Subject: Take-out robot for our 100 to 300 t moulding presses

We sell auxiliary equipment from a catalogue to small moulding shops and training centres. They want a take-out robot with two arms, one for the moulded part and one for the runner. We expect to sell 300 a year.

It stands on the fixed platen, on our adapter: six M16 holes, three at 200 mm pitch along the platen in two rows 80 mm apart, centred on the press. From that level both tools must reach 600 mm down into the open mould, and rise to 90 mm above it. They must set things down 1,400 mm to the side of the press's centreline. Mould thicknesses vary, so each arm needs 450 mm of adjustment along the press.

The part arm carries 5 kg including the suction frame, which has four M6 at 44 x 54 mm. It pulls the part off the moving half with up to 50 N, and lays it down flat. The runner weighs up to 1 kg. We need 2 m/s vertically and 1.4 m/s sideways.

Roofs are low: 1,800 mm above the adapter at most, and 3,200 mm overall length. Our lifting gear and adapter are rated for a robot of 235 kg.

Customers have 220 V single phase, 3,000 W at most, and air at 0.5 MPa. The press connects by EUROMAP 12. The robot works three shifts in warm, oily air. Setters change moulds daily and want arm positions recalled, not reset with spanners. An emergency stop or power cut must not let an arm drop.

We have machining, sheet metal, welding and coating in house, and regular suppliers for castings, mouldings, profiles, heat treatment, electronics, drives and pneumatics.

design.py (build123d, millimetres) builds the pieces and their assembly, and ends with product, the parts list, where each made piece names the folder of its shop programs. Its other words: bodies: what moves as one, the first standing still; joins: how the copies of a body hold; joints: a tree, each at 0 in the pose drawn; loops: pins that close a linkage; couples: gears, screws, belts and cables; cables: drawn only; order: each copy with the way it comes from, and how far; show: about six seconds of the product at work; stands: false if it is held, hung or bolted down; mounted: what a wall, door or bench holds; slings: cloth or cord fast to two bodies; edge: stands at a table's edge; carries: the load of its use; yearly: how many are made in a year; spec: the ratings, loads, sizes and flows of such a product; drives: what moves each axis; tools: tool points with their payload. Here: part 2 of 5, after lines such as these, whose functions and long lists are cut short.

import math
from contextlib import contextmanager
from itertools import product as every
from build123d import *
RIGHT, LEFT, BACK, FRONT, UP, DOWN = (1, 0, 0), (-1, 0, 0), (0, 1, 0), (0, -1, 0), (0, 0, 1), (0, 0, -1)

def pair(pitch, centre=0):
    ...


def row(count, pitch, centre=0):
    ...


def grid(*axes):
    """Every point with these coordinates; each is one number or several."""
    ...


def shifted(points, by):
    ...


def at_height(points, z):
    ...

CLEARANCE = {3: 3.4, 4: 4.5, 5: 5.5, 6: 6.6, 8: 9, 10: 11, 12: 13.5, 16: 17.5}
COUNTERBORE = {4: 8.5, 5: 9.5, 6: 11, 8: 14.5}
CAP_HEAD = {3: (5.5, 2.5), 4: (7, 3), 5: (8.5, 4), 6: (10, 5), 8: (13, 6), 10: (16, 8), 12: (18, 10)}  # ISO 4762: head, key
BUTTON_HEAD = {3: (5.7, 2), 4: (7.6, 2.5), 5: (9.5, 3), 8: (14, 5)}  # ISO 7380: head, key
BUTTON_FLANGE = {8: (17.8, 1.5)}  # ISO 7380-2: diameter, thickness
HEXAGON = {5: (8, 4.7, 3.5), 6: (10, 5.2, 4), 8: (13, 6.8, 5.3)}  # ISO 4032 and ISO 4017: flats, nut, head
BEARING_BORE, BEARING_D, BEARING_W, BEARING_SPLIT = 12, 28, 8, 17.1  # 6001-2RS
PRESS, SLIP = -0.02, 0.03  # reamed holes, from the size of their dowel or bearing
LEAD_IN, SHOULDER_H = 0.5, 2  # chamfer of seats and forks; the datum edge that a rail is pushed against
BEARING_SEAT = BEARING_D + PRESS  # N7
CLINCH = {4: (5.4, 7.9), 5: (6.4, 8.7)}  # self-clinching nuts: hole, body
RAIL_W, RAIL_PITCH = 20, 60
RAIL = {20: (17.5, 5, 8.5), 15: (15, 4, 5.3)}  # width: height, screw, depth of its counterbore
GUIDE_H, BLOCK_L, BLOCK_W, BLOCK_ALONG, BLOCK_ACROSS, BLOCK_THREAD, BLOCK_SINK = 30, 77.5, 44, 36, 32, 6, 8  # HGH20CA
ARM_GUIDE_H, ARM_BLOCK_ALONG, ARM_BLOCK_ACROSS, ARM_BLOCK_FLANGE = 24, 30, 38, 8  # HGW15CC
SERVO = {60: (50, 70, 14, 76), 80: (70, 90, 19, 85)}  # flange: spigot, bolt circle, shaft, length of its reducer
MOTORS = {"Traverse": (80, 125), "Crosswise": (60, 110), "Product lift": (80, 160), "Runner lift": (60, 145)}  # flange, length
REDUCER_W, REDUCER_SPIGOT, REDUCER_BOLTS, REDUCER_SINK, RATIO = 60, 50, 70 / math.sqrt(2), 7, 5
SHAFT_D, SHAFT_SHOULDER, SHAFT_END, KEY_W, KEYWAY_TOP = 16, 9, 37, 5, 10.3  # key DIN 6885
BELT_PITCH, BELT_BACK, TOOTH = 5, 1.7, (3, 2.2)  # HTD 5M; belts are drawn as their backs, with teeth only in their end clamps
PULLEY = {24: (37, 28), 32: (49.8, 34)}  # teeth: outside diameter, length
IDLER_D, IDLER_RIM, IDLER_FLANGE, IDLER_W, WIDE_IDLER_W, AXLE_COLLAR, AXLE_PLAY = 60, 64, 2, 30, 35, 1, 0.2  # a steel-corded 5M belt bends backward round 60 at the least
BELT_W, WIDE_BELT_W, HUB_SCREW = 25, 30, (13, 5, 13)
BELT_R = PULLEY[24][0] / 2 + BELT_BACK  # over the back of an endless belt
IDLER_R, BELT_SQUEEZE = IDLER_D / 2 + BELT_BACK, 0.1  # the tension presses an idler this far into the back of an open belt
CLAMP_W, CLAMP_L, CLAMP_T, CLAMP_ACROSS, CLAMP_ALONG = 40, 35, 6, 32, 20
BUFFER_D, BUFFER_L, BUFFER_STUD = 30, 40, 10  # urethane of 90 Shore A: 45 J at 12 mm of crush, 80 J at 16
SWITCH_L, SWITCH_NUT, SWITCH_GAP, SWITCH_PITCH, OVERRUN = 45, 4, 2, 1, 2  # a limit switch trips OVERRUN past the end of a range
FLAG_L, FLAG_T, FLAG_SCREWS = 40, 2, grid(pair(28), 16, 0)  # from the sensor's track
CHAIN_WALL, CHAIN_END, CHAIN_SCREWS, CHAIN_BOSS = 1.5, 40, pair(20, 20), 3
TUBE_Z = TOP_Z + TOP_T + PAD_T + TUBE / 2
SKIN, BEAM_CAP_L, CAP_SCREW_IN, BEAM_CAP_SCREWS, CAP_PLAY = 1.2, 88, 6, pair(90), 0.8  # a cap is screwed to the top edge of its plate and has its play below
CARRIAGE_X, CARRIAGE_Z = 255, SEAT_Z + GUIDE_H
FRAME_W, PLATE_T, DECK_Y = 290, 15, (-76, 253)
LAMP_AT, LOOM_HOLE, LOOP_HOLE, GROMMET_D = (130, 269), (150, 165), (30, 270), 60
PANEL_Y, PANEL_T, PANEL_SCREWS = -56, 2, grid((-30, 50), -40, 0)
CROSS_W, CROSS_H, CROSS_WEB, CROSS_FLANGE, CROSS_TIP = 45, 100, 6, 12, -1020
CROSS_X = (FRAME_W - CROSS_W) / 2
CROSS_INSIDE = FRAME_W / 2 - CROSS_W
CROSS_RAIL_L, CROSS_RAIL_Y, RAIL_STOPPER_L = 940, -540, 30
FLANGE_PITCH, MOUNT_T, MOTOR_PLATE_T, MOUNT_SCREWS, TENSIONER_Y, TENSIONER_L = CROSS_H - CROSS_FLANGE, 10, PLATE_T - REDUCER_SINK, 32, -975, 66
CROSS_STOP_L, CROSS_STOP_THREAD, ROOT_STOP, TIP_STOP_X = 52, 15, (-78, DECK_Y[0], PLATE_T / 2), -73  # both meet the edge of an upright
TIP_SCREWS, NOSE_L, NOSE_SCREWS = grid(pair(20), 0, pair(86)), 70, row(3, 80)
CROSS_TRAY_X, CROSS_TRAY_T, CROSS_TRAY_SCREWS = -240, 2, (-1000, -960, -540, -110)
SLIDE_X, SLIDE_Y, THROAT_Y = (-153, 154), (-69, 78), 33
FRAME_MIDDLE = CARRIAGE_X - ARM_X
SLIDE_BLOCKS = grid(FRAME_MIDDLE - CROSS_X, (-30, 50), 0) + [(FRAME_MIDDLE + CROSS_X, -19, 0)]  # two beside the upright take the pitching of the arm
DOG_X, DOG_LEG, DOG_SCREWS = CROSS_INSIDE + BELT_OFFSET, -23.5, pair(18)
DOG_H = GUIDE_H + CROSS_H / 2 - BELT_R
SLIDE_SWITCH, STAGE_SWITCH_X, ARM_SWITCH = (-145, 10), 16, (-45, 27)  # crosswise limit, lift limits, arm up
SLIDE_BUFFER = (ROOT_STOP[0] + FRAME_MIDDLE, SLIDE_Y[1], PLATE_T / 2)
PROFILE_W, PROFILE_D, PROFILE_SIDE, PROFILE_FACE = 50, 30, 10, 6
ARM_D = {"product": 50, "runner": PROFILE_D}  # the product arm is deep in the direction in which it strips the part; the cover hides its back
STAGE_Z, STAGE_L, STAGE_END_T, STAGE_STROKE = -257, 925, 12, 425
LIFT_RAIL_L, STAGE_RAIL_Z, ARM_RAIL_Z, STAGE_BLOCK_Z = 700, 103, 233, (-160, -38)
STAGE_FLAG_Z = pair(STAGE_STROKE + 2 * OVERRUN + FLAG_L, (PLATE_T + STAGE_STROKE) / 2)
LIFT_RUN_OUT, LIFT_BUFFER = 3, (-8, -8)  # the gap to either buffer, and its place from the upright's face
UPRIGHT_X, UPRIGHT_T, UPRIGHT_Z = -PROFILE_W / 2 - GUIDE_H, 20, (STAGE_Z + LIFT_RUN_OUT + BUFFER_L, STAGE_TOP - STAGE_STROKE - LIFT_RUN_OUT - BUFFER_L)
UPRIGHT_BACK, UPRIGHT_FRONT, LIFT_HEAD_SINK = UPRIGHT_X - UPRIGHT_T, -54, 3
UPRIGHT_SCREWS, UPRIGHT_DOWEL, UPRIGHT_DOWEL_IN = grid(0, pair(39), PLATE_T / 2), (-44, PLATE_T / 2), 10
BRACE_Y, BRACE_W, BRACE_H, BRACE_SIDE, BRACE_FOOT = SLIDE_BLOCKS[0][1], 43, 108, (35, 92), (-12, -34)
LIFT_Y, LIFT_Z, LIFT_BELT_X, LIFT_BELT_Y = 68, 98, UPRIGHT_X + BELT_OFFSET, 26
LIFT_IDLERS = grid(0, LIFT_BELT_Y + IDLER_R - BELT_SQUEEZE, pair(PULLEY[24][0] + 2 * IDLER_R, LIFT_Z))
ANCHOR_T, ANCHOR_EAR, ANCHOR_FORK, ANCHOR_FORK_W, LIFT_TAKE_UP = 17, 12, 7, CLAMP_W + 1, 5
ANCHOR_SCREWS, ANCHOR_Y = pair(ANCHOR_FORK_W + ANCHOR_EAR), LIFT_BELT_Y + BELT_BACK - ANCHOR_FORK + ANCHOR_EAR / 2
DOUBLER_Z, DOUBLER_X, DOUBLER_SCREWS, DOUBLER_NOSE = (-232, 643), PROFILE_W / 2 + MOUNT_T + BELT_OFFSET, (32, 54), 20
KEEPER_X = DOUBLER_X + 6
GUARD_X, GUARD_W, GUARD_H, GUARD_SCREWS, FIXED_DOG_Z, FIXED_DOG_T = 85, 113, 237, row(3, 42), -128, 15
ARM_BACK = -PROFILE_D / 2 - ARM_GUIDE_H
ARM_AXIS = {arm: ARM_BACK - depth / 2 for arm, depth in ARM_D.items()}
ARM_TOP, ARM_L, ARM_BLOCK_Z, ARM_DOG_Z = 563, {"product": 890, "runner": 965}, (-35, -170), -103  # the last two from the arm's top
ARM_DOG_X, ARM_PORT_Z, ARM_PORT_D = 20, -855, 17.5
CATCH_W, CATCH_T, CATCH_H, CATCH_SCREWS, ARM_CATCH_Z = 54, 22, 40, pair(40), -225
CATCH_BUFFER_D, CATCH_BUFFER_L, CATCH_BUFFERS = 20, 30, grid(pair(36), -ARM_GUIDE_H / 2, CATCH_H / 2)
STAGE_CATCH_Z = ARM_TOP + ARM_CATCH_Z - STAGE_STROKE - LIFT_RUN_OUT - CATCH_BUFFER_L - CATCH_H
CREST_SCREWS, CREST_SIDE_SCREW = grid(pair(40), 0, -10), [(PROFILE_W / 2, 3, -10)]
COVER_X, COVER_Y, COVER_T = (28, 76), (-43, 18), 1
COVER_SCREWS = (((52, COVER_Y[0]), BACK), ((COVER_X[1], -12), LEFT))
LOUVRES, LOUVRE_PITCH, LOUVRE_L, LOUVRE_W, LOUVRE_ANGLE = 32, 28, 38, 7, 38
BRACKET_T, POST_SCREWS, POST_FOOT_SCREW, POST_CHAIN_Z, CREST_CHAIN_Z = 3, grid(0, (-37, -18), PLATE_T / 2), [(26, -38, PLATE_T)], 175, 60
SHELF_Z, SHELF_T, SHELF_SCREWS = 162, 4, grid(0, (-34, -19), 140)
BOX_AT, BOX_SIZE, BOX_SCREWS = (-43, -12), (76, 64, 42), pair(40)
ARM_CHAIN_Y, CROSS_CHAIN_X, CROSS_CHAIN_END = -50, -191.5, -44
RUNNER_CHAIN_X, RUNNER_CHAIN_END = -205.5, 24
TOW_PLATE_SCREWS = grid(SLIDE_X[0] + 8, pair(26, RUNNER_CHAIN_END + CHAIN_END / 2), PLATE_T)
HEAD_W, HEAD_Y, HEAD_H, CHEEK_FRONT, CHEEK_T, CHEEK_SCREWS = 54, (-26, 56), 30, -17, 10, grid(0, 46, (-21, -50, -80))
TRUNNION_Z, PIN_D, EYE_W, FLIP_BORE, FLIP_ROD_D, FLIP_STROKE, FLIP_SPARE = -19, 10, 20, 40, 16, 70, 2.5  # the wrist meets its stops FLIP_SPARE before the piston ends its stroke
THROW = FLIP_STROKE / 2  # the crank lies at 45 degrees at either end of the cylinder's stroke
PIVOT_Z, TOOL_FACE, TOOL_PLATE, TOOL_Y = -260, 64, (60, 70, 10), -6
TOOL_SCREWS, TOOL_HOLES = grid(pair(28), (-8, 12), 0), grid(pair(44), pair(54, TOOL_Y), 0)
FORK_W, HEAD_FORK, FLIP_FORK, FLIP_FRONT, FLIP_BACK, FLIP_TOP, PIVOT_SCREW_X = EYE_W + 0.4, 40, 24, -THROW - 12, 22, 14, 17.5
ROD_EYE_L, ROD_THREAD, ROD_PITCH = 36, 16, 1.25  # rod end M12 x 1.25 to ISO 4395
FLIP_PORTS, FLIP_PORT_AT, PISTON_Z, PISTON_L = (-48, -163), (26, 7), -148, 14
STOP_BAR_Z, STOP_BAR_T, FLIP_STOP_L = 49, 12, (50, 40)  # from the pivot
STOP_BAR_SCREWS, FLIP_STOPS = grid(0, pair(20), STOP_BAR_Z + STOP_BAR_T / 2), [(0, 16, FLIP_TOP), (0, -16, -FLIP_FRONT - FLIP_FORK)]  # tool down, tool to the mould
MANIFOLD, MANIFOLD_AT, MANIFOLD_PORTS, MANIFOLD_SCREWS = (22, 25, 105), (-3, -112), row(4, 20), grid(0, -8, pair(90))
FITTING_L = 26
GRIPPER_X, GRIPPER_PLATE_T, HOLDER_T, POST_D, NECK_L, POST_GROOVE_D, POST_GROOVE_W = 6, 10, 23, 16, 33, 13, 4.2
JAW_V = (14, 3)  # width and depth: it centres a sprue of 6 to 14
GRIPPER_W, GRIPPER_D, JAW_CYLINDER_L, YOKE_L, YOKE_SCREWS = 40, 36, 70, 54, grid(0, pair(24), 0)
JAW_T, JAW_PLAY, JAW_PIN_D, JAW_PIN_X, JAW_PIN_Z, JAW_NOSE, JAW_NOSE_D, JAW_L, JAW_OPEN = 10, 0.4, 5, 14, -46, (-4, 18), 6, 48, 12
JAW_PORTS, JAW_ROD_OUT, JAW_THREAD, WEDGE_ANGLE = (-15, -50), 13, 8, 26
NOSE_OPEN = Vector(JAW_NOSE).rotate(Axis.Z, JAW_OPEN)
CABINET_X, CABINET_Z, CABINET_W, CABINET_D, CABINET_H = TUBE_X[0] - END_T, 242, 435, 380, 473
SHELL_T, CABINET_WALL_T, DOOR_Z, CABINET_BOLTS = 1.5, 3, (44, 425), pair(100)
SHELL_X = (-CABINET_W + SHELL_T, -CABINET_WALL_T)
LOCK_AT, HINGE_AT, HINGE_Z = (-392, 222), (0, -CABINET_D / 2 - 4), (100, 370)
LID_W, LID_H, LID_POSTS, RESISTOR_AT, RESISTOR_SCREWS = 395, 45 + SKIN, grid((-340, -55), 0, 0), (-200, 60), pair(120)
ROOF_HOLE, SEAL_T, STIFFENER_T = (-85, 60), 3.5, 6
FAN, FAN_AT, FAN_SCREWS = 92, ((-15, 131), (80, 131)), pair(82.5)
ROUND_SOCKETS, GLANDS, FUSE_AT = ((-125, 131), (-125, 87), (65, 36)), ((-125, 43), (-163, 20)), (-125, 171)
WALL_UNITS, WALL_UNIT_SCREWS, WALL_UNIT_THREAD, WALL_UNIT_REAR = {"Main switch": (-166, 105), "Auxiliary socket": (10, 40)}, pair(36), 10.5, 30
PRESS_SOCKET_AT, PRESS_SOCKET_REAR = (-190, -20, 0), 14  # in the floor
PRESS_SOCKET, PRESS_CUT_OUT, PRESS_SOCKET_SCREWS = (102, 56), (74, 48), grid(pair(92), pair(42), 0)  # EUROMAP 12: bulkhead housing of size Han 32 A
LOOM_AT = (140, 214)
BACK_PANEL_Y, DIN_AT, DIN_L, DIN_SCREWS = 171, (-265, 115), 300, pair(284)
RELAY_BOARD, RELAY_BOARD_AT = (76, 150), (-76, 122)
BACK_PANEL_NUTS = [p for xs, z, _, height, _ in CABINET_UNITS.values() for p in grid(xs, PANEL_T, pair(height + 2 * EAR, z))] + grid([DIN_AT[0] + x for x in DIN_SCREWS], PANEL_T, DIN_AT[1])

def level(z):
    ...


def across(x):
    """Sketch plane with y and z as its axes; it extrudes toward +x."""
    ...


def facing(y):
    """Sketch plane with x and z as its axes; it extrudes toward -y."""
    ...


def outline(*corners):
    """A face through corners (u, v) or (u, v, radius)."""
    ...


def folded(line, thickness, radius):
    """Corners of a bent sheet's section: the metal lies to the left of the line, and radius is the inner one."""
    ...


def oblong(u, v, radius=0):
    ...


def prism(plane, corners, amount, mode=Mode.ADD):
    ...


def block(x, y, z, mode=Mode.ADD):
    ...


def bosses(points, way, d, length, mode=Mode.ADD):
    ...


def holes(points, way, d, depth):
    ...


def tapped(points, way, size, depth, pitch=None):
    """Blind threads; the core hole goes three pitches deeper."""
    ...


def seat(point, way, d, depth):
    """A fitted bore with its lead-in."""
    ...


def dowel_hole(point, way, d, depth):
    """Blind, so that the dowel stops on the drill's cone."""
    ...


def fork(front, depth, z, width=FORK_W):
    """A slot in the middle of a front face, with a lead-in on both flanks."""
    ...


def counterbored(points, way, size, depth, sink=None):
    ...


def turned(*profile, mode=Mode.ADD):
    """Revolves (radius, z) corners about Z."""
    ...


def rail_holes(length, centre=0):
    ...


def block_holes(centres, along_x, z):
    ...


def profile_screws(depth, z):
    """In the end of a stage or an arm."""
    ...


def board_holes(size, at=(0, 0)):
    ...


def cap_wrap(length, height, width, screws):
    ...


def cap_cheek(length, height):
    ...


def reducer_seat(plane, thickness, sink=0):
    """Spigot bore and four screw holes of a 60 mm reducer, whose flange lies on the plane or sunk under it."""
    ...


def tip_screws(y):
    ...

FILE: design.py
def make_tip_plate():
    high = CROSS_H - 2 * SKIN
    with BuildPart() as plate:
        with BuildSketch(Plane.XZ):
            with Locations((0, CAP_PLAY / 2)):
                RectangleRounded(FRAME_W - 2 * SKIN - CAP_PLAY, high - CAP_PLAY, 2)
        extrude(amount=PLATE_T)
        holes(tip_screws(0) + grid(pair(2 * CROSS_INSIDE - MOUNT_T), 0, 0), FRONT, CLEARANCE[5], PLATE_T)
        tapped(grid(NOSE_SCREWS, -CAP_SCREW_IN, high / 2), DOWN, 4, 8)
        holes([(TIP_STOP_X, 0, 0)], FRONT, 8, PLATE_T)
    return plate.part


def make_nose_cap():
    return cap_wrap(NOSE_L, CROSS_H, FRAME_W, NOSE_SCREWS)


def make_nose_cap_cheek():
    return cap_cheek(NOSE_L, CROSS_H)


def make_crosswise_tray():
    tip, high = CROSS_TIP + 2, 34
    with BuildPart() as tray:
        prism(facing(DECK_Y[0] - 4), folded([(CROSS_TRAY_X, high), (CROSS_TRAY_X, -CROSS_TRAY_T), (12 - CROSS_X, -CROSS_TRAY_T)], CROSS_TRAY_T, CROSS_TRAY_T), DECK_Y[0] - 4 - tip)
        prism(across(CROSS_TRAY_X), [(tip, 10), (tip + 45, high, 60), (tip + 90, high), (tip + 90, high + 5), (tip, high + 5)], CROSS_TRAY_T, Mode.SUBTRACT)
        holes(grid(-CROSS_X, CROSS_TRAY_SCREWS, 0) + [(x - CARRIAGE_X, y, 0) for x, y, _ in CROSS_CHAIN.fixings(0) + RUNNER_CHAIN.fixings(0)], DOWN, CLEARANCE[5], CROSS_TRAY_T)
    return tray.part


# ---------------------------------------------------------------- slide of either arm
def dog_screws(side, z):
    return grid(FRAME_MIDDLE + side * (DOG_X + DOG_LEG), DOG_SCREWS, z)


def make_slide_plate():
    (left, right), (front, back), throat = SLIDE_X, SLIDE_Y, GUARD_X - 4
    with BuildPart() as plate:
        prism(level(0), [(left, front, 2), (UPRIGHT_BACK - 14, front, 2), (UPRIGHT_BACK - 14, UPRIGHT_FRONT, 6), (UPRIGHT_BACK, UPRIGHT_FRONT, 1), (UPRIGHT_BACK, THROAT_Y, 6), (throat, THROAT_Y, 6), (throat, front, 2), (right, front, 2), (right, back, 2), (left, back, 2)], PLATE_T)
        counterbored(block_holes(SLIDE_BLOCKS, False, PLATE_T), DOWN, 5, PLATE_T, BLOCK_SINK)
        counterbored(dog_screws(-1, PLATE_T) + dog_screws(1, PLATE_T) + grid(GUARD_X + MOUNT_T / 2, GUARD_SCREWS, PLATE_T), DOWN, 5, PLATE_T)
        counterbored(grid([UPRIGHT_BACK + x for x in BRACE_FOOT], BRACE_Y, 0), UP, 6, PLATE_T)
        tapped(shifted(UPRIGHT_SCREWS, (UPRIGHT_BACK, 0, 0)), LEFT, 6, 13)
        tapped(shifted(POST_SCREWS, (left, 0, 0)), RIGHT, 5, 10)
        holes(shifted(POST_FOOT_SCREW, (left, 0, 0)), DOWN, 5, PLATE_T)
        dowel_hole((UPRIGHT_BACK, *UPRIGHT_DOWEL), LEFT, 6 + PRESS, UPRIGHT_DOWEL_IN)
        holes(TOW_PLATE_SCREWS, DOWN, 5, PLATE_T)
        tapped([SLIDE_BUFFER], FRONT, 8, BUFFER_STUD + 2)
        holes([(*SLIDE_SWITCH, PLATE_T)], DOWN, 8, PLATE_T)  # M8 x 1, crosswise limit switch
        holes([(STAGE_SWITCH_X, back, PLATE_T / 2)], FRONT, 8, back - THROAT_Y)  # M8 x 1, lift limit switch
    return plate.part


def stage_block_holes():
    return [p for z in STAGE_BLOCK_Z for p in grid(-UPRIGHT_T, pair(BLOCK_ACROSS), pair(BLOCK_ALONG, z))]


def make_upright():
    """Carries the stage's guide blocks below the slide plate and the lift drive above it. A dowel, and its heel on the plate, set it plumb."""
    (low, high), waist, back, deeper = UPRIGHT_Z, THROAT_Y - 6.5, LIFT_Y + 34, UPRIGHT_T - PLATE_T
    step = STAGE_Z + CLAMP_L + 24  # here and at the top, the belt clamp stays clear with the buffer crushed by half
    heel = [(waist, PLATE_T + 8, 6), (waist + 20, PLATE_T + 8, 6), (waist + 20, PLATE_T, 1), (70, PLATE_T, 3)]
    head = [(back, LIFT_Z - 36, 6), (back, LIFT_Z + 34, 6), (62, 170, 10), (10, high - 22, 6), (10, high, 3), (-26, high, 6), (-40, 125, 20)]
    ear = [(-40, 50, 10), (UPRIGHT_FRONT, 38, 6), (UPRIGHT_FRONT, -12, 6), (-34, -55, 20)]
    with BuildPart() as upright:
        prism(across(-UPRIGHT_T), [(-34, low, 3), (10, low, 3), (10, step, 6), (waist, step, 3), *heel, *head, *ear], UPRIGHT_T)
        reducer_seat(Plane((-UPRIGHT_T, LIFT_Y, LIFT_Z), x_dir=BACK, z_dir=LEFT), UPRIGHT_T, REDUCER_SINK + deeper)
        holes(grid(0, pair(REDUCER_BOLTS, LIFT_Y), pair(REDUCER_BOLTS, LIFT_Z)), LEFT, COUNTERBORE[6], LIFT_HEAD_SINK)  # the reducer's screws lie under the idlers
        holes(LIFT_IDLERS, LEFT, 8, UPRIGHT_T)
        holes([(0, *ARM_SWITCH)], LEFT, 8, UPRIGHT_T)  # M8 x 1
        holes([(0, *UPRIGHT_DOWEL)], LEFT, 6 + SLIP, UPRIGHT_T)
        counterbored(stage_block_holes(), RIGHT, 5, UPRIGHT_T, BLOCK_SINK + deeper)
        counterbored(UPRIGHT_SCREWS + grid(0, BRACE_Y, [PLATE_T + z for z in BRACE_SIDE]), LEFT, 6, UPRIGHT_T)
        tapped([(*LIFT_BUFFER, low)], UP, 8, BUFFER_STUD + 2)
        tapped([(*LIFT_BUFFER, high)], DOWN, 8, BUFFER_STUD + 2)
    return upright.part


def make_brace():
    with BuildPart() as brace:
        prism(facing(PLATE_T / 2), [(0, 0), (0, BRACE_H), (-BRACE_W, BRACE_H, 6), (-BRACE_W, 0)], PLATE_T)
        tapped(grid(0, 0, BRACE_SIDE), LEFT, 6, 13)
        tapped(grid(BRACE_FOOT, 0, 0), UP, 6, 13)
    return brace.part


def make_belt_dog():
    """Reaches from under the slide into a crosswise beam, onto the upper run of its belt."""
    inner, outer = pair(11, DOG_LEG)
    with BuildPart() as dog:
        prism(facing(CLAMP_L / 2), [(inner, 0, 2), (CLAMP_W / 2, 0), (CLAMP_W / 2, 12, 2), (outer, 12, 6), (outer, DOG_H), (inner, DOG_H)], CLAMP_L)
        holes(grid(pair(CLAMP_ACROSS), pair(CLAMP_ALONG), 0), UP, 4, 10)
        holes(grid(pair(CLAMP_ACROSS), pair(CLAMP_ALONG), 0), UP, 3.3, 12)
        tapped(grid(DOG_LEG, DOG_SCREWS, DOG_H), DOWN, 5, 12)
    return dog.part


def make_anchor_plate():
    """The white plate beside the louvred cover: it holds one run of the doubling belt still."""
    with BuildPart() as plate:
        prism(across(0), [(-GUARD_W / 2, 0), (-GUARD_W / 2, -GUARD_H, 12), (GUARD_W / 2, -GUARD_H, 12), (GUARD_W / 2, 0)], MOUNT_T)
        counterbored(grid(MOUNT_T, BELT_R + FIXED_DOG_T / 2, [FIXED_DOG_Z + z for z in DOG_SCREWS]), LEFT, 5, MOUNT_T)
        tapped(grid(MOUNT_T / 2, GUARD_SCREWS, 0), DOWN, 5, 12)
    return plate.part


def make_fixed_dog():
    reach = GUARD_X - DOUBLER_X
    with BuildPart() as dog:
        block((-CLAMP_W / 2, reach), (0, FIXED_DOG_T), pair(CLAMP_L))
        holes(grid(pair(CLAMP_ACROSS), 0, pair(CLAMP_ALONG)), BACK, 4, FIXED_DOG_T)
        tapped(grid(reach, FIXED_DOG_T / 2, DOG_SCREWS), LEFT, 5, 9)
    return dog.part


def make_chain_post():
    """Blue bracket on the slide's left end; it takes the standing end of the arm's chain."""
    front, right, fold, foot = -52, 33, (PLATE_T + 9, 152), 12
    with BuildPart() as post:
        prism(level(fold[0]), folded([(-BRACKET_T, -10), (-BRACKET_T, front), (right, front)], BRACKET_T, BRACKET_T), fold[1] - fold[0])
        prism(across(foot), folded([(front, fold[1]), (front, PLATE_T), (-29, PLATE_T)], BRACKET_T, BRACKET_T), right - foot)
        holes(POST_FOOT_SCREW, UP, CLEARANCE[5], BRACKET_T)
        prism(across(-BRACKET_T), [(front + 8, 0, 2), (-10, 0, 2), (-10, 160), (-38, 221, 4), (-63, 221, 4), (-63, 170), (front + 8, 158)], BRACKET_T)
        holes(POST_SCREWS + grid(0, ARM_CHAIN_Y, [POST_CHAIN_Z + z for z in CHAIN_SCREWS]), LEFT, CLEARANCE[5], BRACKET_T)
        holes(SHELF_SCREWS, LEFT, CLINCH[5][0], BRACKET_T)
    return post.part


def make_box_shelf():
    """Carries the junction box, and on the product slide the moving end of the crosswise chain."""
    top, edge = SHELF_Z + SHELF_T, BOX_AT[0] - BOX_SIZE[0] / 2
    with BuildPart() as shelf:
        prism(facing(-10), folded([(-BRACKET_T, 130), (-BRACKET_T, top), (edge, top)], SHELF_T, SHELF_T), 36)
        prism(level(SHELF_Z), oblong((edge, -15), (CROSS_CHAIN_END - CHAIN_END, BOX_AT[1] + BOX_SIZE[1] / 2), 3), SHELF_T)
        holes(shifted(SHELF_SCREWS, (-BRACKET_T, 0, 0)), LEFT, CLEARANCE[5], SHELF_T)
        holes(grid(CROSS_CHAIN_X - SLIDE_X[0], [CROSS_CHAIN_END - y for y in CHAIN_SCREWS], top), DOWN, CLEARANCE[5], SHELF_T)
        holes(grid([BOX_AT[0] + x for x in BOX_SCREWS], BOX_AT[1] + 20, top), DOWN, CLEARANCE[4], SHELF_T)
    return shelf.part


def make_tow_plate():
    """Takes the moving end of the runner slide's chain."""
    with BuildPart() as plate:
        prism(level(PLATE_T), oblong((RUNNER_CHAIN_X - RUNNER_CHAIN.width / 2, SLIDE_X[0] + 17), (RUNNER_CHAIN_END, RUNNER_CHAIN_END + CHAIN_END), 3), SHELF_T)
        holes(TOW_PLATE_SCREWS + grid(RUNNER_CHAIN_X, [RUNNER_CHAIN_END + y for y in CHAIN_SCREWS], PLATE_T), UP, CLEARANCE[5], SHELF_T)
    return plate.part


# ---------------------------------------------------------------- stage and arm
def arm_profile(depth, length):
    """The extrusion of stages and arms; its thick sides take the screws."""
    with BuildSketch() as section:
        RectangleRounded(PROFILE_W, depth, 1.5)
        RectangleRounded(PROFILE_W - 2 * PROFILE_SIDE, depth - 2 * PROFILE_FACE, 2, mode=Mode.SUBTRACT)
        with Locations(*grid(pair(20), -depth / 2)):
            Circle(0.6, mode=Mode.SUBTRACT)
    extrude(section.sketch, length)


def doubler_screws(x):
    return grid(x, 0, [DOUBLER_Z[0] + z for z in DOUBLER_SCREWS]), grid(x, 0, [DOUBLER_Z[1] - z for z in DOUBLER_SCREWS])


def make_stage():
    with BuildPart() as stage:
        arm_profile(PROFILE_D, STAGE_L)
        holes(grid(-PROFILE_W / 2, 0, rail_holes(LIFT_RAIL_L, STAGE_RAIL_Z - STAGE_Z)), RIGHT, 5, PROFILE_SIDE)
        holes(grid(0, -PROFILE_D / 2, rail_holes(LIFT_RAIL_L, ARM_RAIL_Z - STAGE_Z)), BACK, 4, PROFILE_FACE)
        holes(shifted(sum(doubler_screws(PROFILE_W / 2), []), (0, 0, -STAGE_Z)), LEFT, 5, PROFILE_SIDE)
        holes([(STAGE_SWITCH_X - beside, PROFILE_D / 2, z + along - STAGE_Z) for z in STAGE_FLAG_Z for along, beside, _ in FLAG_SCREWS], FRONT, 3, PROFILE_FACE)
        tapped(grid(CATCH_SCREWS, -PROFILE_D / 2, STAGE_CATCH_Z - STAGE_Z), BACK, 5, 15)
        tapped(profile_screws(PROFILE_D, 0), UP, 5, 15)
        tapped(profile_screws(PROFILE_D, STAGE_L), DOWN, 5, 15)
    return stage.part


def make_catch_bar():
    """One on the stage carries two buffers, and one on the arm straddles the rail: an arm that has lost its belt stays on its guide."""
    half = [(CATCH_W / 2, 0, 1), (CATCH_W / 2, -CATCH_T, 1), (11, -CATCH_T, 1), (11, -6, 8.5)]
    with BuildPart() as bar:
        prism(level(-CATCH_H / 2), half + [(-x, y, r) for x, y, r in half[::-1]], CATCH_H)
        counterbored(grid(CATCH_SCREWS, -CATCH_T, 0), BACK, 5, CATCH_T)
        tapped(CATCH_BUFFERS, DOWN, 5, BUFFER_STUD + 1.5)
    return bar.part


def make_stage_end():
    (near, far), (front, back), lug, rear = COVER_X, COVER_Y, LIFT_BELT_X + ANCHOR_SCREWS[1] + 9, ANCHOR_Y + ANCHOR_T
    left, anvil = UPRIGHT_X + LIFT_BUFFER[0] - BUFFER_D / 2, LIFT_BUFFER[1] - BUFFER_D / 2
    with BuildPart() as end:
        prism(level(0), [(left, anvil, 6), (-45, anvil, 6), (-32, -PROFILE_D / 2, 10), (near, -PROFILE_D / 2, 6), (near, front, 1), (far, front, 2), (far, back, 2), (lug, back, 6), (lug, rear, 6), (left, rear, 10)], STAGE_END_T)
        holes(profile_screws(PROFILE_D, 0) + [((PROFILE_W + MOUNT_T) / 2, 0, 0)], UP, CLEARANCE[5], STAGE_END_T)
        holes(grid([LIFT_BELT_X + x for x in ANCHOR_SCREWS], ANCHOR_Y, 0), UP, CLEARANCE[6], STAGE_END_T)
        holes([(KEEPER_X, 0, 0)], UP, 6, STAGE_END_T)
        for at, way in COVER_SCREWS:
            tapped([(*at, STAGE_END_T / 2)], way, 4, 8)
    return end.part


def make_belt_anchor():
    """Its two screws stand beside the belt, in the plane of the cords, so that the belt doesn't bend them."""
    front = -ANCHOR_EAR / 2
    with BuildPart() as anchor:
        block(pair(ANCHOR_FORK_W + 2 * ANCHOR_EAR), (front, front + ANCHOR_T), (0, CLAMP_L))
        fork(front, ANCHOR_FORK, (0, CLAMP_L), ANCHOR_FORK_W)  # for the belt and its clamp plate
        holes(grid(pair(CLAMP_ACROSS), front, pair(CLAMP_ALONG, CLAMP_L / 2)), BACK, 4, ANCHOR_T)
        tapped(grid(ANCHOR_SCREWS, 0, 0), UP, 6, 20)
    return anchor.part


def make_idler_slide():
    with BuildPart() as slide:
        with BuildSketch(across(0)):
            add(outline(*oblong(pair(PROFILE_D - 5), (-DOUBLER_NOSE, DOUBLER_SCREWS[1] + 12), 3)))
            with Locations(*grid(0, DOUBLER_SCREWS)):
                SlotCenterToCenter(8, CLEARANCE[5], rotation=90, mode=Mode.SUBTRACT)
        extrude(amount=MOUNT_T)
        holes([(0, 0, 0)], RIGHT, 8, MOUNT_T)
        tapped([(MOUNT_T / 2, 0, -DOUBLER_NOSE)], UP, 5, 11)
    return slide.part


def make_louvred_cover():
    right, front, length = COVER_X[1] + COVER_T, COVER_Y[0] - COVER_T, STAGE_L + 2 * STAGE_END_T
    with BuildPart() as cover:
        prism(level(0), folded([(COVER_X[0] + 4, front), (right, front), (right, COVER_Y[1])], COVER_T, COVER_T), length)
        for plane, middle in ((facing(front), sum(COVER_X) / 2), (across(right), sum(COVER_Y) / 2)):
            with BuildSketch(plane):
                with Locations(*grid(middle, row(LOUVRES, LOUVRE_PITCH, length / 2))):
                    SlotOverall(LOUVRE_L, LOUVRE_W, rotation=-LOUVRE_ANGLE)
            extrude(amount=-COVER_T, mode=Mode.SUBTRACT)
        for at, way in COVER_SCREWS:
            holes(grid(*at, pair(length - STAGE_END_T, length / 2)), -Vector(way), CLEARANCE[4], COVER_T)
    return cover.part


def arm_block_holes(y):
    return [p for z in ARM_BLOCK_Z for p in grid(pair(ARM_BLOCK_ACROSS), y, pair(ARM_BLOCK_ALONG, z))]


def arm_tube(arm):
    length, depth = ARM_L[arm], ARM_D[arm]
    with BuildPart() as tube:
        arm_profile(depth, -length)
        tapped(arm_block_holes(depth / 2), FRONT, 4, 10)
        tapped(grid(ARM_DOG_X, depth / 2, [ARM_DOG_Z + z for z in DOG_SCREWS]), FRONT, 5, 13)
        tapped(grid(CATCH_SCREWS, depth / 2, ARM_CATCH_Z), FRONT, 5, 15)
        tapped(shifted(CREST_SCREWS, (0, -depth / 2, 0)), BACK, 5, 10)
        holes(CREST_SIDE_SCREW, LEFT, 5, PROFILE_W / 2)
        tapped([(-PROFILE_W / 2, ARM_SWITCH[0] - beside - ARM_AXIS[arm], ARM_SWITCH[1] + along - ARM_TOP) for along, beside, _ in FLAG_SCREWS], RIGHT, 3, 7)
        tapped(profile_screws(depth, -length), UP, 5, 13)
        holes([(PROFILE_W / 2, 0, ARM_PORT_Z)], LEFT, ARM_PORT_D, PROFILE_W / 2)  # tubes and sensor lead leave here
    return tube.part


def make_product_arm():
    return arm_tube("product")


def make_runner_arm():
    return arm_tube("runner")


def make_arm_dog():
    thick = -BELT_R - ARM_BACK
    with BuildPart() as dog:
        block((ARM_DOG_X - DOUBLER_X - 9, CLAMP_W / 2), (-thick, 0), pair(CLAMP_L))
        holes(grid(pair(CLAMP_ACROSS), 0, pair(CLAMP_ALONG)), FRONT, 4, thick)
        counterbored(grid(ARM_DOG_X - DOUBLER_X, 0, DOG_SCREWS), FRONT, 5, thick)
    return dog.part


def chain_crest(arm):
    """Blue bracket on top of an arm; it takes the moving end of the chain."""
    right, face, back, top = PROFILE_W / 2 + BRACKET_T, -ARM_D[arm] / 2, ARM_D[arm] / 2 - 5, 101
    with BuildPart() as crest:
        prism(level(4), folded([(16, face - BRACKET_T), (right, face - BRACKET_T), (right, back)], BRACKET_T, BRACKET_T), top - 4)
        prism(facing(face), [(-PROFILE_W / 2 - 1, -19, 2), (PROFILE_W / 2 + 1, -19, 2), (PROFILE_W / 2 + 1, 0), (19, 0), (19, top), (12, top, 2), (-2, 0, 3), (-PROFILE_W / 2 - 1, 0, 2)], BRACKET_T)
        prism(across(PROFILE_W / 2), [(face + 7, -19, 2), (back, -19, 2), (back, top), (face + 7, top)], BRACKET_T)
        holes(shifted(CREST_SCREWS, (0, face, 0)), FRONT, CLEARANCE[5], BRACKET_T)
        holes(CREST_SIDE_SCREW, RIGHT, CLEARANCE[5], BRACKET_T)
        holes(grid(right, ARM_CHAIN_Y - ARM_AXIS[arm], [CREST_CHAIN_Z + z for z in CHAIN_SCREWS]), LEFT, CLEARANCE[5], BRACKET_T)
    return crest.part


def make_product_crest():
    return chain_crest("product")


def make_runner_crest():
    return chain_crest("runner")


# ---------------------------------------------------------------- flip wrist
def make_wrist_head():
    front, back = HEAD_Y
    with BuildPart() as head:
        prism(across(-HEAD_W / 2), [(front, 0), (front, -HEAD_H), (back - 20, -HEAD_H, 6), (back - 20, -90, 2), (back, -90, 2), (back, 0, 2)], HEAD_W)
        fork(front, HEAD_FORK, (-HEAD_H, 0))  # for the cylinder's tongue
        holes([(-HEAD_W / 2, 0, TRUNNION_Z)], RIGHT, PIN_D + PRESS, HEAD_W)
        counterbored(profile_screws(ARM_D["product"], -HEAD_H), UP, 5, HEAD_H)
        for side in (-1, 1):
            tapped(shifted(CHEEK_SCREWS, (side * HEAD_W / 2, 0, 0)), (-side, 0, 0), 6, 14)
    return head.part

def wrist_cheek(side):
    front, back, low = CHEEK_FRONT, HEAD_Y[1], PIVOT_Z - 22
    with BuildPart() as cheek:
        with BuildSketch(Plane.YZ):
            add(outline((front, -12, 2), (front, PIVOT_Z + 15, 20), (THROW - 21, low, 20), (back, low, 21), (back, -12, 2)))
            with Locations((3, sum(FLIP_PORTS) / 2)):
                SlotCenterToCenter(FLIP_PORTS[0] - FLIP_PORTS[1] + 6, 18, rotation=90, mode=Mode.SUBTRACT)
            with Locations((3, -215)):
                SlotCenterToCenter(40, 18, rotation=90, mode=Mode.SUBTRACT)
        extrude(amount=side * CHEEK_T)
        seat((0, THROW, PIVOT_Z), (side, 0, 0), BEARING_SEAT, BEARING_W)
        holes([(0, THROW, PIVOT_Z)], (side, 0, 0), BEARING_D - 4, CHEEK_T)
        counterbored(shifted(CHEEK_SCREWS, (side * CHEEK_T, 0, 0)), (-side, 0, 0), 6, CHEEK_T)
        counterbored(shifted(STOP_BAR_SCREWS, (side * CHEEK_T, THROW, PIVOT_Z)), (-side, 0, 0), 5, CHEEK_T)
        if side < 0:
            holes(shifted(MANIFOLD_SCREWS, (0, *MANIFOLD_AT)), LEFT, 4, CHEEK_T)
    return cheek.part


def make_left_wrist_cheek():
    return wrist_cheek(-1)


def make_right_wrist_cheek():
    return wrist_cheek(1)


def make_flip_block():
    width, sole = HEAD_W - 0.4, TOOL_PLATE[2] - TOOL_FACE
    with BuildPart() as flip:
        prism(across(-width / 2), [(FLIP_FRONT, sole), (FLIP_BACK, sole), (FLIP_BACK, FLIP_TOP, 1), (-8, FLIP_TOP, 10), (FLIP_FRONT, -25, 8)], width)
        fork(FLIP_FRONT, FLIP_FORK, (sole, FLIP_TOP))  # for the rod eye; its floor meets the front stop screw
        holes([(-width / 2, 0, 0)], RIGHT, BEARING_BORE + SLIP, width)
        holes([(-width / 2, -THROW, -THROW)], RIGHT, PIN_D + PRESS, width)
        holes([(PIVOT_SCREW_X, FLIP_BACK, 0)], FRONT, 6, FLIP_BACK)  # set screw on the pivot pin
        tapped(at_height(TOOL_SCREWS, sole), UP, 5, 12)
    return flip.part


def make_stop_bar():
    """Ties the cheeks together and holds the two stop screws that set the ends of the flip; the cylinder's cushions brake it."""
    with BuildPart() as bar:
        prism(level(STOP_BAR_Z), oblong(pair(HEAD_W), pair(46), 1), STOP_BAR_T)
        holes(at_height(FLIP_STOPS, STOP_BAR_Z), UP, 8, STOP_BAR_T)
        for side in (-1, 1):
            tapped(shifted(STOP_BAR_SCREWS, (side * HEAD_W / 2, 0, 0)), (-side, 0, 0), 5, 13)
    return bar.part


def make_rod_eye():
    r = EYE_W / 2
    with BuildPart() as eye:
        prism(across(-r), [(-r, ROD_EYE_L), (-r, -r, r), (r, -r, r), (r, ROD_EYE_L)], EYE_W)
        holes([(-r, 0, 0)], RIGHT, PIN_D + SLIP, EYE_W)
        tapped([(0, 0, ROD_EYE_L)], DOWN, 12, ROD_THREAD + 3, ROD_PITCH)
    return eye.part


def make_tool_plate():
    """The customer's suction frame bolts to four M6 holes at 44 x 54."""
    width, length, thick = TOOL_PLATE
    with BuildPart() as plate:
        prism(level(0), oblong(pair(width), pair(length, TOOL_Y), 6), thick)
        counterbored(TOOL_SCREWS, UP, 5, thick)
        holes(TOOL_HOLES, UP, 6, thick)
    return plate.part


def make_air_manifold():
    """Four elbow passages, from the arm's tubes at the back to the tool's tubes at the side."""
    width, depth, height = MANIFOLD
    with BuildPart() as manifold:
        prism(across(-width), oblong(pair(depth), pair(height), 2), width)
        tapped(grid(-width, 0, MANIFOLD_PORTS), RIGHT, 5, 7)
        tapped(grid(-width / 2, depth / 2, MANIFOLD_PORTS), FRONT, 5, 7)
        holes(grid(-width, 0, MANIFOLD_PORTS), RIGHT, 4.2, width / 2 + 5)
        holes(grid(-width / 2, depth / 2, MANIFOLD_PORTS), FRONT, 4.2, depth / 2 - 0.8)
        holes(MANIFOLD_SCREWS, LEFT, CLEARANCE[4], width)
    return manifold.part


# ---------------------------------------------------------------- runner gripper
def make_gripper_plate():
    with BuildPart() as plate:
        prism(level(0), oblong((-PROFILE_W / 2 - 2, 45), pair(PROFILE_D + 2), 2), -GRIPPER_PLATE_T)
        holes(profile_screws(PROFILE_D, 0), DOWN, CLEARANCE[5], GRIPPER_PLATE_T)
    return plate.part


def make_gripper_holder():
    with BuildPart() as holder:
        prism(level(0), oblong((-PROFILE_W / 2 - 2, 58), pair(PROFILE_D + 2), 2), -HOLDER_T)
        counterbored(profile_screws(PROFILE_D, -HOLDER_T), UP, 5, HOLDER_T)
        holes([(GRIPPER_X, 0, 0)], DOWN, POST_D, HOLDER_T)
        holes([(GRIPPER_X, PROFILE_D / 2 + 1, -HOLDER_T / 2)], FRONT, 6, PROFILE_D / 2)  # set screw: the jaws are turned to suit the runner
    return holder.part


def make_gripper_post():
    """The set screw's dog stands in its groove, so the gripper can be turned but not dropped."""
    r, top = POST_D / 2 - 0.02, HOLDER_T - 1
    with BuildPart() as post:
        turned((0, -NECK_L), (14.5, -NECK_L), (14.5, 0), (r, 0), (r, top - 0.5), (r - 0.5, top), (0, top))
        turned(*oblong((POST_GROOVE_D / 2, POST_D), pair(POST_GROOVE_W, HOLDER_T / 2)), mode=Mode.SUBTRACT)
        counterbored([(0, 0, top)], DOWN, 6, top + NECK_L)
    return post.part


def make_jaw_cheek():
    """Two of them guide the wedge and carry the jaws' pins."""
    with BuildPart() as cheek:
        prism(facing(GRIPPER_D / 2), oblong(pair(GRIPPER_W), (-YOKE_L, 0), 2), (GRIPPER_D - JAW_T - JAW_PLAY) / 2)
        holes(YOKE_SCREWS[1:], DOWN, CLEARANCE[5], YOKE_L)
        holes(grid(pair(2 * JAW_PIN_X), 0, JAW_PIN_Z), BACK, JAW_PIN_D + PRESS, GRIPPER_D)
    return cheek.part


def make_jaw_wedge():
    """Drawn up by the rod, its slots spread the jaws' tails: 200 N of pull bite with 75 N."""
    half, slot = [(16.5, 0, 1), (16.5, -23), (9, -26.5)], 20
    middle = NOSE_OPEN + Vector(JAW_PIN_X, JAW_PIN_Z + JAW_ROD_OUT) + Vector(0, 1 - slot / 2).rotate(Axis.Z, WEDGE_ANGLE)
    with BuildPart() as wedge:
        with BuildSketch(Plane.XZ):
            add(outline(*half, *((-x, *rest) for x, *rest in half[::-1])))
            for side in (-1, 1):
                with Locations((side * middle.X, middle.Y)):
                    SlotCenterToCenter(slot, JAW_NOSE_D + JAW_PLAY, rotation=90 + side * WEDGE_ANGLE, mode=Mode.SUBTRACT)
        extrude(amount=JAW_T / 2, both=True)
        tapped([(0, 0, 0)], DOWN, 6, JAW_THREAD + 1.5)
    return wedge.part


def make_jaw():
    """Drawn shut, about its pin; the round nose of its tail runs in the wedge."""
    bite, (x, z) = 0.1 - JAW_PIN_X, JAW_NOSE
    notch = [(bite, JAW_V[0] + 2 - JAW_L), (bite, JAW_V[0] + 1 - JAW_L), (bite + JAW_V[1], JAW_V[0] / 2 + 1 - JAW_L), (bite, 1 - JAW_L), (bite, -JAW_L)]
    with BuildPart() as jaw:
        with BuildSketch(Plane.XZ) as side:
            add(outline((5.5, 4, 4), (1.8, 5.5, 2), (x + 1.5, z), (x - 1.5, z), (-2.8, 6, 2), (-5.5, 2, 4), (-5.5, -22, 4), *notch, (-7, -JAW_L, 2), (5.5, -25, 8)))
            with Locations(JAW_NOSE):
                Circle(JAW_NOSE_D / 2)
            fillet(side.vertices().filter_by_position(Axis.Y, z - JAW_NOSE_D / 2, z - 1), 1)
        extrude(amount=JAW_T / 2, both=True)
        holes([(0, -JAW_T / 2, 0)], BACK, JAW_PIN_D + SLIP, JAW_T)
    return jaw.part


# ---------------------------------------------------------------- cabinet
def make_cabinet_shell():
    front, back = pair(CABINET_D)
    with BuildPart() as shell:
        prism(across(SHELL_X[0]), folded([(front, DOOR_Z[0] - 1.5), (front, 0), (back, 0), (back, CABINET_H - SHELL_T)], SHELL_T, SHELL_T), SHELL_X[1] - SHELL_X[0])
        prism(Plane(PRESS_SOCKET_AT), oblong(*map(pair, PRESS_CUT_OUT), 2), SHELL_T, Mode.SUBTRACT)
        holes(shifted(PRESS_SOCKET_SCREWS, PRESS_SOCKET_AT), UP, CLINCH[4][0], SHELL_T)
    return shell.part


def make_cabinet_roof():
    front, back = pair(CABINET_D)
    with BuildPart() as roof:
        prism(across(SHELL_X[0]), folded([(back, 0), (front, 0), (front, DOOR_Z[1] + 1.5 - CABINET_H)], SHELL_T, SHELL_T), SHELL_X[1] - SHELL_X[0])
        holes(LID_POSTS + grid([RESISTOR_AT[0] + x for x in RESISTOR_SCREWS], RESISTOR_AT[1], 0), DOWN, CLEARANCE[4], SHELL_T)
        holes([(*ROOF_HOLE, 0)], DOWN, GROMMET_D, SHELL_T)  # the resistor's lead and cooling air
    return roof.part


def make_cabinet_left_side():
    """Its front edge is folded in behind the door, and the lock's cam closes behind it."""
    front = SHELL_T + SEAL_T - CABINET_D / 2
    with BuildPart() as side:
        prism(across(0), [(-CABINET_D / 2, 0, 3), (CABINET_D / 2, 0, 3), (CABINET_D / 2, CABINET_H), (-CABINET_D / 2, CABINET_H, 3)], SHELL_T)
        block((0, SHELL_T), (-CABINET_D, front + 5), (DOOR_Z[0] + 6, DOOR_Z[1] - 6), Mode.SUBTRACT)
        prism(level(DOOR_Z[0] + 8), folded([(0, front + 10), (0, front), (18, front)], SHELL_T, SHELL_T), DOOR_Z[1] - DOOR_Z[0] - 16)
        with BuildSketch(across(0)):
            with Locations(*grid(row(20, 12, 30), pair(50, 395))):
                SlotOverall(42, 4, rotation=90)  # way out for the fans' air
        extrude(amount=SHELL_T, mode=Mode.SUBTRACT)
    return side.part


def make_cabinet_right_side():
    with BuildPart() as side:
        prism(across(0), [(-CABINET_D / 2, 0, 3), (CABINET_D / 2, 0, 3), (CABINET_D / 2, CABINET_H), (-CABINET_D / 2, CABINET_H, 3)], -CABINET_WALL_T)
        holes(grid(0, CABINET_BOLTS, [TUBE_Z - CABINET_Z + z for z in CABINET_BOLTS]), LEFT, CLEARANCE[8], CABINET_WALL_T)
        holes([(0, *at) for at in (*ROUND_SOCKETS, *GLANDS, FUSE_AT)], LEFT, 20.5, CABINET_WALL_T)
        holes([(0, *LOOM_AT)], LEFT, GROMMET_D, CABINET_WALL_T)
        for y, z in FAN_AT:
            holes([(0, y, z)], LEFT, FAN - 6, CABINET_WALL_T)
            holes(shifted(grid(0, FAN_SCREWS, FAN_SCREWS), (0, y, z)), LEFT, CLEARANCE[4], CABINET_WALL_T)
        for y, z in WALL_UNITS.values():
            holes([(0, y, z)], LEFT, 20.5, CABINET_WALL_T)
            holes(grid(0, y, [z + dz for dz in WALL_UNIT_SCREWS]), LEFT, CLEARANCE[4], CABINET_WALL_T)
    return side.part


def make_wall_stiffener():
    """Spreads the load of the four bolts that the cabinet hangs on."""
    with BuildPart() as plate:
        with BuildSketch(Plane.YZ):
            RectangleRounded(200, 150, 20)
            Circle(35, mode=Mode.SUBTRACT)
        extrude(amount=-STIFFENER_T)
        holes(grid(0, CABINET_BOLTS, CABINET_BOLTS), LEFT, CLEARANCE[8], STIFFENER_T)
    return plate.part


def make_cabinet_door():
    low, high = DOOR_Z
    with BuildPart() as door:
        prism(across(SHELL_X[0] + 1.5), folded([(14, high), (0, high), (0, low), (14, low)], SHELL_T, SHELL_T), SHELL_X[1] - SHELL_X[0] - 2.5)
        holes([(LOCK_AT[0], 0, LOCK_AT[1])], BACK, 20.5, SHELL_T)
    return door.part


def make_resistor_cover():
    """The raised cover on the roof: a pan, vented at the back."""
    (left, right), (front, back), bend = pair(LID_W), pair(CABINET_D - 6), 2 * SKIN + 0.5
    with BuildPart() as lid:
        prism(across(left + bend), folded([(back, 0), (back, LID_H), (front, LID_H), (front, 0)], SKIN, SKIN), LID_W - 2 * bend)
        prism(facing(back - bend), folded([(right, 0), (right, LID_H), (left, LID_H), (left, 0)], SKIN, SKIN), back - front - 2 * bend)
        with BuildSketch(facing(back)):
            with Locations(*grid(row(20, 17), LID_H / 2 - 2)):
                SlotOverall(24, 8, rotation=90)
        extrude(amount=SKIN, mode=Mode.SUBTRACT)
        holes(shifted(LID_POSTS, (LID_W / 2, 0, LID_H)), DOWN, CLEARANCE[4], SKIN)
    return lid.part


def make_back_panel():
    """Carries the switchgear."""
    legs, left, right = CABINET_D / 2 - SHELL_T - BACK_PANEL_Y, SHELL_X[0] + 8, SHELL_X[1] - 25
    with BuildPart() as panel:
        prism(level(15), folded([(left, legs), (left, 0), (right, 0), (right, legs)], PANEL_T, PANEL_T), CABINET_H - 30)
        holes(BACK_PANEL_NUTS, FRONT, CLINCH[4][0], PANEL_T)
        holes([(x, 0, z) for x, z in board_holes(RELAY_BOARD, RELAY_BOARD_AT)], BACK, 4.2, PANEL_T)
    return panel.part


# ---------------------------------------------------------------- bought: fasteners and bearings
def key_socket(z, key, depth):
    with BuildSketch(level(z)) as socket:
        RegularPolygon(key / 2, 6, major_radius=False)
    extrude(socket.sketch, -depth, mode=Mode.SUBTRACT)


def make_cap_screw(size, length):
    head, key = CAP_HEAD[size]
    with BuildPart() as screw:
        turned((0, -length), (size / 2, -length), (size / 2, 0), (head / 2, 0), (head / 2, size), (0, size))
        key_socket(size, key, size / 2)
    return screw.part


def make_button_screw(size, length):
    (head, key), high = BUTTON_HEAD[size], 0.55 * size
    with BuildPart() as screw:
        turned((0, -length), (size / 2, -length), (size / 2, 0), (head / 2, 0), (head / 2, high / 4), (0.62 * key, high), (0, high))
        key_socket(high, key, 0.6 * high)
    return screw.part


def make_flanged_screw(size, length):
    (head, key), (flange, thick), high = BUTTON_HEAD[size], BUTTON_FLANGE[size], 0.55 * size
    with BuildPart() as screw:
        turned((0, -length), (size / 2, -length), (size / 2, 0), (flange / 2, 0), (flange / 2, thick), (head / 2, thick), (0.62 * key, high), (0, high))
        key_socket(high, key, 0.6 * high)
    return screw.part


def make_hex_screw(size, length):
    flats, _, head = HEXAGON[size]
    with BuildPart() as screw:
        with BuildSketch():
            RegularPolygon(flats / 2, 6, major_radius=False)
        extrude(amount=head)
        bosses([(0, 0, 0)], DOWN, size, length)
    return screw.part


def make_set_screw(size, length, dog=0):
    with BuildPart() as screw:
        bosses([(0, 0, 0)], DOWN, size, length - dog)
        bosses([(0, 0, 0)], DOWN, size - 2, length)
        key_socket(0, size / 2, size / 2)
    return screw.part


def make_dowel(d, length):
    with BuildPart() as dowel:
        turned((0, 0), (0.4 * d, 0), (d / 2, d / 10), (d / 2, length - d / 10), (0.4 * d, length), (0, length))
    return dowel.part


def make_nut(size, flats, height):
    with BuildPart() as nut:
        with BuildSketch():
            RegularPolygon(flats / 2, 6, major_radius=False)
            Circle(size / 2, mode=Mode.SUBTRACT)
        extrude(amount=height)
    return nut.part


def make_ring(bore, d, width):
    with BuildPart() as ring:
        turned(*oblong((bore / 2, d / 2), (0, width)))
    return ring.part


def make_round(*profile):
    with BuildPart() as part:
        turned(*profile)
    return part.part


def make_buffer(d, length, stud):
    return make_round((0, -BUFFER_STUD), (stud / 2, -BUFFER_STUD), (stud / 2, 0), (d / 2, 0), (d / 2, length, 2), (0, length))


def make_clinch_nut(size):
    shank, body = CLINCH[size]
    return make_round((size / 2, -0.9), (shank / 2, -0.9), (shank / 2, 0), (body / 2, 0), (body / 2, 2), (size / 2, 2))


def make_port_bush():
    r = ARM_PORT_D / 2
    return make_round((r - 0.75, -11), (r, -11), (r, 0), (r + 2, 0), (r + 2, 1.5), (r - 0.75, 1.5))


def make_proximity_switch():
    return make_round((0, 0), (4, 0), (4, SWITCH_L), (0, SWITCH_L))


def make_push_in_fitting():
    return make_round((1.2, -4), (2.5, -4), (2.5, 0), (5, 0), (5, 7), (6.5, 8), (6.5, FITTING_L - 4), (4.5, FITTING_L - 4), (4.5, FITTING_L - 2), (6.5, FITTING_L - 2), (6.5, FITTING_L), (3.05, FITTING_L), (3.05, 10), (1.2, 10))


def make_grommet(wall):
    r = GROMMET_D / 2
    return make_round((r - 3, -3), (r + 3, -3), (r + 3, 0), (r, 0), (r, wall), (r + 3, wall), (r + 3, wall + 3), (r - 3, wall + 3))


def make_alarm_lamp():
    return make_round((0, -20), (10, -20), (10, 0), (14, 0), (14, 16), (13, 16), (13, 34, 6), (0, 34))


def make_round_socket():
    return make_round((0, -16), (10, -16), (10, 0), (17, 0), (17, 4), (14, 4), (14, 14), (11, 14), (11, 5), (0, 5))


def make_cable_gland():
    return make_round((6, -12), (10, -12), (10, 0), (15, 0), (15, 6), (12, 6), (12, 14), (15, 14), (15, 42, 7), (6, 42))


def make_fuse_holder():
    return make_round((0, -30), (10, -30), (10, 0), (12, 0), (12, 2), (7, 2), (7, 9, 2), (0, 9))


# ---------------------------------------------------------------- bought: guides
def rail_section(width, play=0):
    half, high = width / 2 + play, RAIL[width][0] + play
    side = [(half, -play), (half, 0.3 * high), (half - 2, 0.45 * high), (half - 2, 0.6 * high), (half, 0.75 * high), (half, high)]
    return side + [(-y, z) for y, z in side[::-1]]


def make_rail(width, length):
    high, size, sink = RAIL[width]
    with BuildPart() as rail:
        prism(across(-length / 2), rail_section(width), length)
        counterbored(grid(rail_holes(length), 0, high), DOWN, size, high, sink)
    return rail.part


def make_guide_block(nipple=False):
    with BuildPart() as guide:
        block(pair(50.5), pair(BLOCK_W), (4.6, GUIDE_H))
        block(pair(BLOCK_L - 6), pair(BLOCK_W - 1), (4.6, GUIDE_H - 1))  # end caps
        block(pair(BLOCK_L), pair(BLOCK_W - 3), (4.6, GUIDE_H - 2))  # wipers
        prism(across(-BLOCK_L), rail_section(20, 0.05), 2 * BLOCK_L, Mode.SUBTRACT)
        tapped(block_holes([(0, 0, 0)], True, GUIDE_H), DOWN, 5, BLOCK_THREAD)
        if nipple:
            bosses([(BLOCK_L / 2, 0, GUIDE_H - 7)], RIGHT, 8, 4)
            bosses([(BLOCK_L / 2, 0, GUIDE_H - 7)], RIGHT, 6, 11)
    return guide.part


def make_rail_stopper():
    with BuildPart() as stopper:
        prism(across(0), oblong(pair(RAIL_W + 8), (SHOULDER_H + 1, 22), 2), -RAIL_STOPPER_L)
        prism(across(0), rail_section(RAIL_W), -RAIL_STOPPER_L, Mode.SUBTRACT)
    return stopper.part


def make_arm_block():
    with BuildPart() as guide:
        block(pair(39.4), pair(47), (ARM_GUIDE_H - ARM_BLOCK_FLANGE, ARM_GUIDE_H))
        block(pair(61.4), pair(30), (4.3, ARM_GUIDE_H - 0.5))
        prism(across(-40), rail_section(15, 0.05), 80, Mode.SUBTRACT)
        holes(grid(pair(ARM_BLOCK_ALONG), pair(ARM_BLOCK_ACROSS), ARM_GUIDE_H), DOWN, CLEARANCE[4], ARM_BLOCK_FLANGE)
    return guide.part


# ---------------------------------------------------------------- bought: servo motors and reducers, shafts along +z
def motor_bolts(flange, z):
    square = pair(SERVO[flange][1] / math.sqrt(2))
    return grid(square, square, z)


def motor_plugs(kind):
    """Middles of the power plug and of the encoder plug."""
    flange, length = MOTORS[kind]
    return (11, flange / 2 + 8, 55 - length), (-11, flange / 2 + 8, 14 - length)


def make_motor(kind):
    flange, length = MOTORS[kind]
    spigot, _, shaft, _ = SERVO[flange]
    with BuildPart() as motor:
        prism(level(0), oblong(pair(flange), pair(flange), 5), 28 - length)
        holes(motor_bolts(flange, -8), DOWN, 17, length)
        bosses([(0, 0, 28 - length)], DOWN, flange - 4, 28)  # encoder cap
        bosses([(0, 0, 0)], UP, spigot - 0.04, 3)
        for x, y, z in motor_plugs(kind):
            block(pair(18, x), (y - 18, y + 8), pair(24, z))
        holes(motor_bolts(flange, 0), DOWN, CLEARANCE[5], 8)
        holes([(0, 0, 3)], DOWN, shaft + 0.1, length - 10)
        holes([(0, 0, -15)], DOWN, flange / 2 + 1, 52)
    return motor.part


def make_rotor(kind):
    flange, length = MOTORS[kind]
    r = SERVO[flange][2] / 2
    return make_round((0, 15 - length), (r, 15 - length), (r, -66), (flange / 4, -66), (flange / 4, -16), (r, -16), (r, 30), (0, 30))


def hub_screw(flange):
    return (*HUB_SCREW[:2], HUB_SCREW[2] - SERVO[flange][3])


def make_reducer(flange):
    spigot, _, _, length = SERVO[flange]
    with BuildPart() as reducer:
        prism(level(0), oblong(pair(REDUCER_W), pair(REDUCER_W), 6), -18)
        bosses([(0, 0, 0)], DOWN, REDUCER_W - 2, length)
        prism(level(-length), oblong(pair(flange), pair(flange), 5), 22)
        bosses([(0, 0, 0)], UP, REDUCER_SPIGOT - 0.04, 5)
        turned((0, 5), (10.05, 5), (10.05, -11), (23, -11), (23, -37), (21, -37), (21, 4 - length), (spigot / 2, 4 - length), (spigot / 2, -length), (0, -length), mode=Mode.SUBTRACT)
        holes(motor_bolts(REDUCER_W, 0), DOWN, 5, 11)
        holes(motor_bolts(flange, -length), UP, 5, 11)
        holes([hub_screw(flange)], BACK, 8, flange)  # way in for the hub's screw
    return reducer.part


def make_reducer_sun(flange):
    r, end = SERVO[flange][2] / 2, -SERVO[flange][3]
    with BuildPart() as sun:
        turned((r, end + 6), (19, end + 6), (19, end + 20), (13, end + 20), (13, end + 34), (5, end + 34), (5, -22), (0, -22), (0, end + 31), (r, end + 31))
        block((0, 20), pair(1.5), (end, end + 31), Mode.SUBTRACT)  # slit of the clamping hub
        holes([hub_screw(flange)], BACK, 7.5, 20)
        holes([hub_screw(flange)], FRONT, CLEARANCE[4], HUB_SCREW[1])
        holes([hub_screw(flange)], FRONT, 4, 25)
    return sun.part


def make_reducer_shaft():
    with BuildPart() as shaft:
        turned((0, -21), (5.5, -21), (5.5, -36), (22, -36), (22, -12), (10, -12), (10, SHAFT_SHOULDER), (SHAFT_D / 2 - 0.005, SHAFT_SHOULDER), (SHAFT_D / 2 - 0.005, SHAFT_END - 0.5), (0, SHAFT_END - 0.5))
        block((6, KEYWAY_TOP - 0.3), pair(KEY_W - 0.02), (SHAFT_SHOULDER + 3, SHAFT_END - 3))
        holes([(0, 0, SHAFT_END)], DOWN, 5, 13)
    return shaft.part


# ---------------------------------------------------------------- bought: belts; an open one is drawn as two pieces, its straight run and the omega on its wheels
def make_belt_run(length, width, clamped=0):
    with BuildPart() as run:
        block(pair(length), (0, BELT_BACK), pair(width))
        for end in pair(length - clamped) if clamped else ():
            for x in row(clamped // BELT_PITCH, BELT_PITCH, end):
                prism(level(-width / 2), [(x - 1.4, 0), (x - 1.4, -2.1, 1.4), (x + 1.4, -2.1, 1.4), (x + 1.4, 0)], width)
    return run.part


def belt_arc(centre, radius, start, sweep, width):
    plane = Plane((*centre, 0), x_dir=Vector(RIGHT).rotate(Axis.Z, start), z_dir=Vector(FRONT).rotate(Axis.Z, start))
    revolve(plane * outline(*oblong((radius, radius + BELT_BACK), pair(width))), Axis((*centre, 0), UP), sweep)


def make_belt_omega(teeth, rise, width):
    """From the straight run, round an idler, over the pulley at the origin and round the other idler."""
    r = PULLEY[teeth][0] / 2
    with BuildPart() as omega:
        belt_arc((0, 0), r, 0, 90, width)
        block((r, r + BELT_BACK), (-rise, 0), pair(width))
        belt_arc((r + IDLER_R, -rise), IDLER_D / 2, 180, 90, width)
        block((0, 100), (-rise - IDLER_D, -rise - IDLER_D / 2 + BELT_SQUEEZE), pair(width), Mode.SUBTRACT)
        mirror(about=Plane.YZ)
    return omega.part


def make_belt_loop(centres):
    with BuildPart() as belt:
        with BuildSketch():
            SlotCenterToCenter(centres, 2 * BELT_R)
            SlotCenterToCenter(centres, PULLEY[24][0], mode=Mode.SUBTRACT)
        extrude(amount=BELT_W / 2, both=True)
    return belt.part
